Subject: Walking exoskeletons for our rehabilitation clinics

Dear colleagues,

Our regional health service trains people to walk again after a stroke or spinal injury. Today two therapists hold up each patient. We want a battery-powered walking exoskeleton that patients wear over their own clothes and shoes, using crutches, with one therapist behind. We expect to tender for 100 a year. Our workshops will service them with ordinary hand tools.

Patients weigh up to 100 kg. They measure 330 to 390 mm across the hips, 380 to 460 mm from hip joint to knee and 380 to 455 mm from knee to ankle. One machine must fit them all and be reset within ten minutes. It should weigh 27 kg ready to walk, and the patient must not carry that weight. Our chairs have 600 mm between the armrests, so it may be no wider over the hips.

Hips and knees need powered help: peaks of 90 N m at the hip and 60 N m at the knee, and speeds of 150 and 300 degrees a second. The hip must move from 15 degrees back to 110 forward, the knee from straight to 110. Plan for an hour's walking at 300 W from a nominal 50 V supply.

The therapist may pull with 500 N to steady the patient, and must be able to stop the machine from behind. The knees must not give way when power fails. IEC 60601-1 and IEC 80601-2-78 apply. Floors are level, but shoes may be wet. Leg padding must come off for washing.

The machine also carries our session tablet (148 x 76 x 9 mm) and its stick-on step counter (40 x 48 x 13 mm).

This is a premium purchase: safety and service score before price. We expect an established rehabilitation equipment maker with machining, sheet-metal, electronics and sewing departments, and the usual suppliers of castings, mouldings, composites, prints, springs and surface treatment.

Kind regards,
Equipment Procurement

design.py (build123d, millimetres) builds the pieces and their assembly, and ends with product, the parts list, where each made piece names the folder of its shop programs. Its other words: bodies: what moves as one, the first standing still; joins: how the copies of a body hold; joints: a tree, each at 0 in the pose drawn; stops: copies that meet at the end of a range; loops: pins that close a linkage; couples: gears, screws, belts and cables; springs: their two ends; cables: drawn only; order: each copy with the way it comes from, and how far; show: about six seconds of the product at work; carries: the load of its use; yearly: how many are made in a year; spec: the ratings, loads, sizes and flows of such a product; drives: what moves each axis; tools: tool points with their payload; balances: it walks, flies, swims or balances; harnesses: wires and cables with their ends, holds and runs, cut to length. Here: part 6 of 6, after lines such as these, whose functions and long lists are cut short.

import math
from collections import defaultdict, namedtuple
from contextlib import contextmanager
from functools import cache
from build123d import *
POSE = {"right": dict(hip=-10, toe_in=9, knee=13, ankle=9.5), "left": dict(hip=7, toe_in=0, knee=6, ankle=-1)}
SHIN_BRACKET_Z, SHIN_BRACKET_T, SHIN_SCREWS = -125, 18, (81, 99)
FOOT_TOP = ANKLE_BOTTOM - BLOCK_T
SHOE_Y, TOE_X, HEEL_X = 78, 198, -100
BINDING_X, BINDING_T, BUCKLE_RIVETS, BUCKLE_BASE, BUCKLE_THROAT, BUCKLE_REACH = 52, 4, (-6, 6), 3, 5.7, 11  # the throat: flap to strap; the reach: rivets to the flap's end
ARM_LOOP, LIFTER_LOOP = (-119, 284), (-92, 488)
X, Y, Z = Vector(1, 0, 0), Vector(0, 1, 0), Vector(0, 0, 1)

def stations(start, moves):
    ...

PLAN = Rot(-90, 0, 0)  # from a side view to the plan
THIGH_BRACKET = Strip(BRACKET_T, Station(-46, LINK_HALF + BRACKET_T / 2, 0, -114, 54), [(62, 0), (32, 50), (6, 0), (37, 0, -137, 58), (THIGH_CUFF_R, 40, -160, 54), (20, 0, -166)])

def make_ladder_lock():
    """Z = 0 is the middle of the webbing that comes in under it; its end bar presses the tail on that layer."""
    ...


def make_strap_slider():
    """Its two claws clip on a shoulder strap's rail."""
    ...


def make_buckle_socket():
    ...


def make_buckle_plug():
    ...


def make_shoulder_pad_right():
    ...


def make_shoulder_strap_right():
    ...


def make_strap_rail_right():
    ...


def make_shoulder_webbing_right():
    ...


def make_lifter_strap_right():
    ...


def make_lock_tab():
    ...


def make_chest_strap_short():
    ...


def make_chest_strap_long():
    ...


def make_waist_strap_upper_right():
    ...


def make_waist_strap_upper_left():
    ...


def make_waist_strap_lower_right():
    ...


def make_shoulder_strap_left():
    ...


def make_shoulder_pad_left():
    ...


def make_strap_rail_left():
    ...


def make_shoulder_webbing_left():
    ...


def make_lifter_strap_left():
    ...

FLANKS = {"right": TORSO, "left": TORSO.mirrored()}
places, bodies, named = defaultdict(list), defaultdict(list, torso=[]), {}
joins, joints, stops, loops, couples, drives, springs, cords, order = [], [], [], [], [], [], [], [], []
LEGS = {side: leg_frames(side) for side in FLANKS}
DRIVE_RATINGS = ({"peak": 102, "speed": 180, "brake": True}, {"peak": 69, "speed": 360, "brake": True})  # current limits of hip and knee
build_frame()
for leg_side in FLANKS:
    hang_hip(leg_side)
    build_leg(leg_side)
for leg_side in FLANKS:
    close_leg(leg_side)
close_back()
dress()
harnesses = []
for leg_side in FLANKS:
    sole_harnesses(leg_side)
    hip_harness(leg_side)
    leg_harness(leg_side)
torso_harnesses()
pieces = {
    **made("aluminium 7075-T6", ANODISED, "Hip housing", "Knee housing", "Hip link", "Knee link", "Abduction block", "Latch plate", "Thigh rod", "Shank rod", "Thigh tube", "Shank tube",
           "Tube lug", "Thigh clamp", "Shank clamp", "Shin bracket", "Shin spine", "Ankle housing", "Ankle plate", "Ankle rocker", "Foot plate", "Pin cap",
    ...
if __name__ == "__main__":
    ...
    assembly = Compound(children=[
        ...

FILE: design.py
        *[at * make_waist_strap_lower_right() for at in places["Waist strap lower right"]],  # Waist strap lower right
        *[at * make_waist_strap_upper_left() for at in places["Waist strap upper left"]],  # Waist strap upper left
        *[at * make_waist_strap_upper_right() for at in places["Waist strap upper right"]],  # Waist strap upper right
        *[at * make_shoulder_strap_right() for at in places["Shoulder strap right"]],  # Shoulder strap right
        *[at * make_shoulder_pad_right() for at in places["Shoulder pad right"]],  # Shoulder pad right
        *[at * make_strap_rail_right() for at in places["Strap rail right"]],  # Strap rail right
        *[at * make_strap_slider() for at in places["Strap slider"]],  # Strap slider
        *[at * make_ladder_lock() for at in places["Ladder lock"]],  # Ladder lock
        *[at * make_lock_tab() for at in places["Lock tab"]],  # Lock tab
        *[at * make_shoulder_webbing_right() for at in places["Shoulder webbing right"]],  # Shoulder webbing right
        *[at * make_lifter_strap_right() for at in places["Lifter strap right"]],  # Lifter strap right
        *[at * make_shoulder_strap_left() for at in places["Shoulder strap left"]],  # Shoulder strap left
        *[at * make_shoulder_pad_left() for at in places["Shoulder pad left"]],  # Shoulder pad left
        *[at * make_strap_rail_left() for at in places["Strap rail left"]],  # Strap rail left
        *[at * make_shoulder_webbing_left() for at in places["Shoulder webbing left"]],  # Shoulder webbing left
        *[at * make_lifter_strap_left() for at in places["Lifter strap left"]],  # Lifter strap left
        *[at * make_buckle_socket() for at in places["Buckle socket"]],  # Buckle socket
        *[at * make_buckle_plug() for at in places["Buckle plug"]],  # Buckle plug
        *[at * make_chest_strap_short() for at in places["Chest strap short"]],  # Chest strap short
        *[at * make_chest_strap_long() for at in places["Chest strap long"]],  # Chest strap long
    ])


def stride(seconds, **legs):
    """A moment of the gait: hip, knee and ankle angles of each leg."""
    return {"move": {f"{side} {axis}": angle - POSE[side][axis] for side, angles in legs.items() for axis, angle in zip(("hip", "knee", "ankle"), angles)}, "seconds": seconds}


def wearer_loads():
    """What the drives' peak torques press on the wearer through cuffs and harness, and the therapist's pull on a handle."""
    (hip, knee), leg, anchors = (1000 * rating["peak"] for rating in DRIVE_RATINGS), LEGS["right"], named["strap loops"]
    thigh = stations(THIGH_BRACKET.start, THIGH_BRACKET.moves)[-2]
    return [{"on": named["right", "spine"], "newtons": round(knee / -SHIN_BRACKET_Z), "way": leg.shank.way(X)},
            {"on": named["right", "bracket"], "newtons": round(hip / -thigh.z), "way": leg.block.way(X), "at": (leg.block * PLAN).at(thigh.x, thigh.y, thigh.z)},
            {"on": anchors["lifter right"], "newtons": round(hip / LIFTER_LOOP[1]), "way": [0, -1, 0]},
            {"on": anchors["upper right"], "newtons": round(hip / ARM_LOOP[1]), "way": [0, -1, 0]},
            {"on": "Handle-1", "newtons": 500, "way": [0, 1, 0]}]


TRAILING, LIFTED, REACHING, LEADING, STANDING = (-10, 13, 9.5), (36, 72, 4), (24, 20, 0), (7, 6, -1), (3, 7, 4)

product = {
    "name": "Lower-limb gait training exoskeleton",
    "yearly": 100,
    "pieces": pieces,
    "bodies": bodies,
    # Glue between metals is structural epoxy, on motor shafts retaining compound. Spring pins and wrapped bushes are sold oversize, and inserts are knurled and set hot; all are drawn at their holes' sizes.
    # Screws and nuts go in with thread-locker, and those that are set or tensioned have a nylon patch; neither stands as a join
    "joins": joins,
    "joints": joints,
    "stops": stops,
    "loops": loops,
    "couples": couples,
    "drives": drives,
    "springs": springs,
    # Rails. PACK: two 25.2 V packs in series, 50 V (59 V full), each measured by itself and bridged by a diode if its protection opens ("pack" leads, AWG16).
    #   VBUS: 50 V, 6 A in walking, fused at 15 A, precharged through 33 ohms, then through two MOSFETs to each servo board ("supply" leads, AWG16).
    #   LOGIC: 50 V, fused at 1 A, through the power switch to two converters on the power board: 12 V for the main board, which holds 12 s of alarm in reserve,
    #   and 12 V, fused at 0.5 A, for the controller alone.
    #   Each servo board makes its own 12 V (0.5 A: gate drivers, and through 220 ohms the foot board) and 3.3 V (0.5 A: encoders, load cell).
    # Motors, 6.5 A and 19 A for a second: the bridge of their servo board, J2, three AWG16 wires of the "hip" or "leg" harness.
    # Brakes, 0.33 A, fused at 1 A on their servo board: the switch on J3 pins 5 and 6, "hip" or "leg" harness; they close when RUN or VBUS drops.
    # Load cell, thermistor, motor and joint encoder: J3 pins 1 to 4, 7 and 8, 9 to 12, 13 to 16; the same harnesses, in two cables whose screens end on pins 17 and 18.
    # Heel and toe pads: J2 and J3 of the foot board, which has an RS-485 pair of its own to J5 of the knee's servo board, "leg" harness.
    # Stop button and power switch: J3 of the power board, "buttons" harness. One stop contact opens the MOSFETs; the other drops RUN ("bus" leads), on which a gate
    #   on each servo board turns off bridge and brake coil, also while the motors feed VBUS. The power switch does both; so do the computer and its watchdog, by ALIVE.
    # Controller: J2 of the main board, on a CAN bus of its own; that of the drives stays inside the back unit. There is no fan.
    "cables": cords,  # the drives' cords
    "harnesses": harnesses,
    "order": order,
    "balances": True,  # it walks, but its wearer keeps the balance, with crutches and a therapist; empty, it is stored seated or hanging
    "tools": [{"on": named[side, "foot plate"], "at": (LEGS[side].ankle * PLAN).at(BINDING_X, SHOE_Y, FOOT_TOP), "payload_kg": 6} for side in FLANKS],  # a 100 kg patient's lower leg, in swing
    "carries": [{"on": [named[side, "tread"] for side in FLANKS], "newtons": 981}],
    "show": [stride(0.8, right=LIFTED, left=STANDING), stride(0.5, right=REACHING, left=STANDING), stride(0.5, right=LEADING, left=TRAILING),
             stride(0.8, right=STANDING, left=LIFTED), stride(0.5, right=STANDING, left=REACHING), stride(0.5, right=TRAILING, left=LEADING),
             stride(1.2, right=(80, 90, 0), left=STANDING), stride(1.2, right=TRAILING, left=LEADING)],
    "spec": {"grams": 27000, "volts": 50, "watts": 300, "run_hours": 1, "loads": wearer_loads()},
}
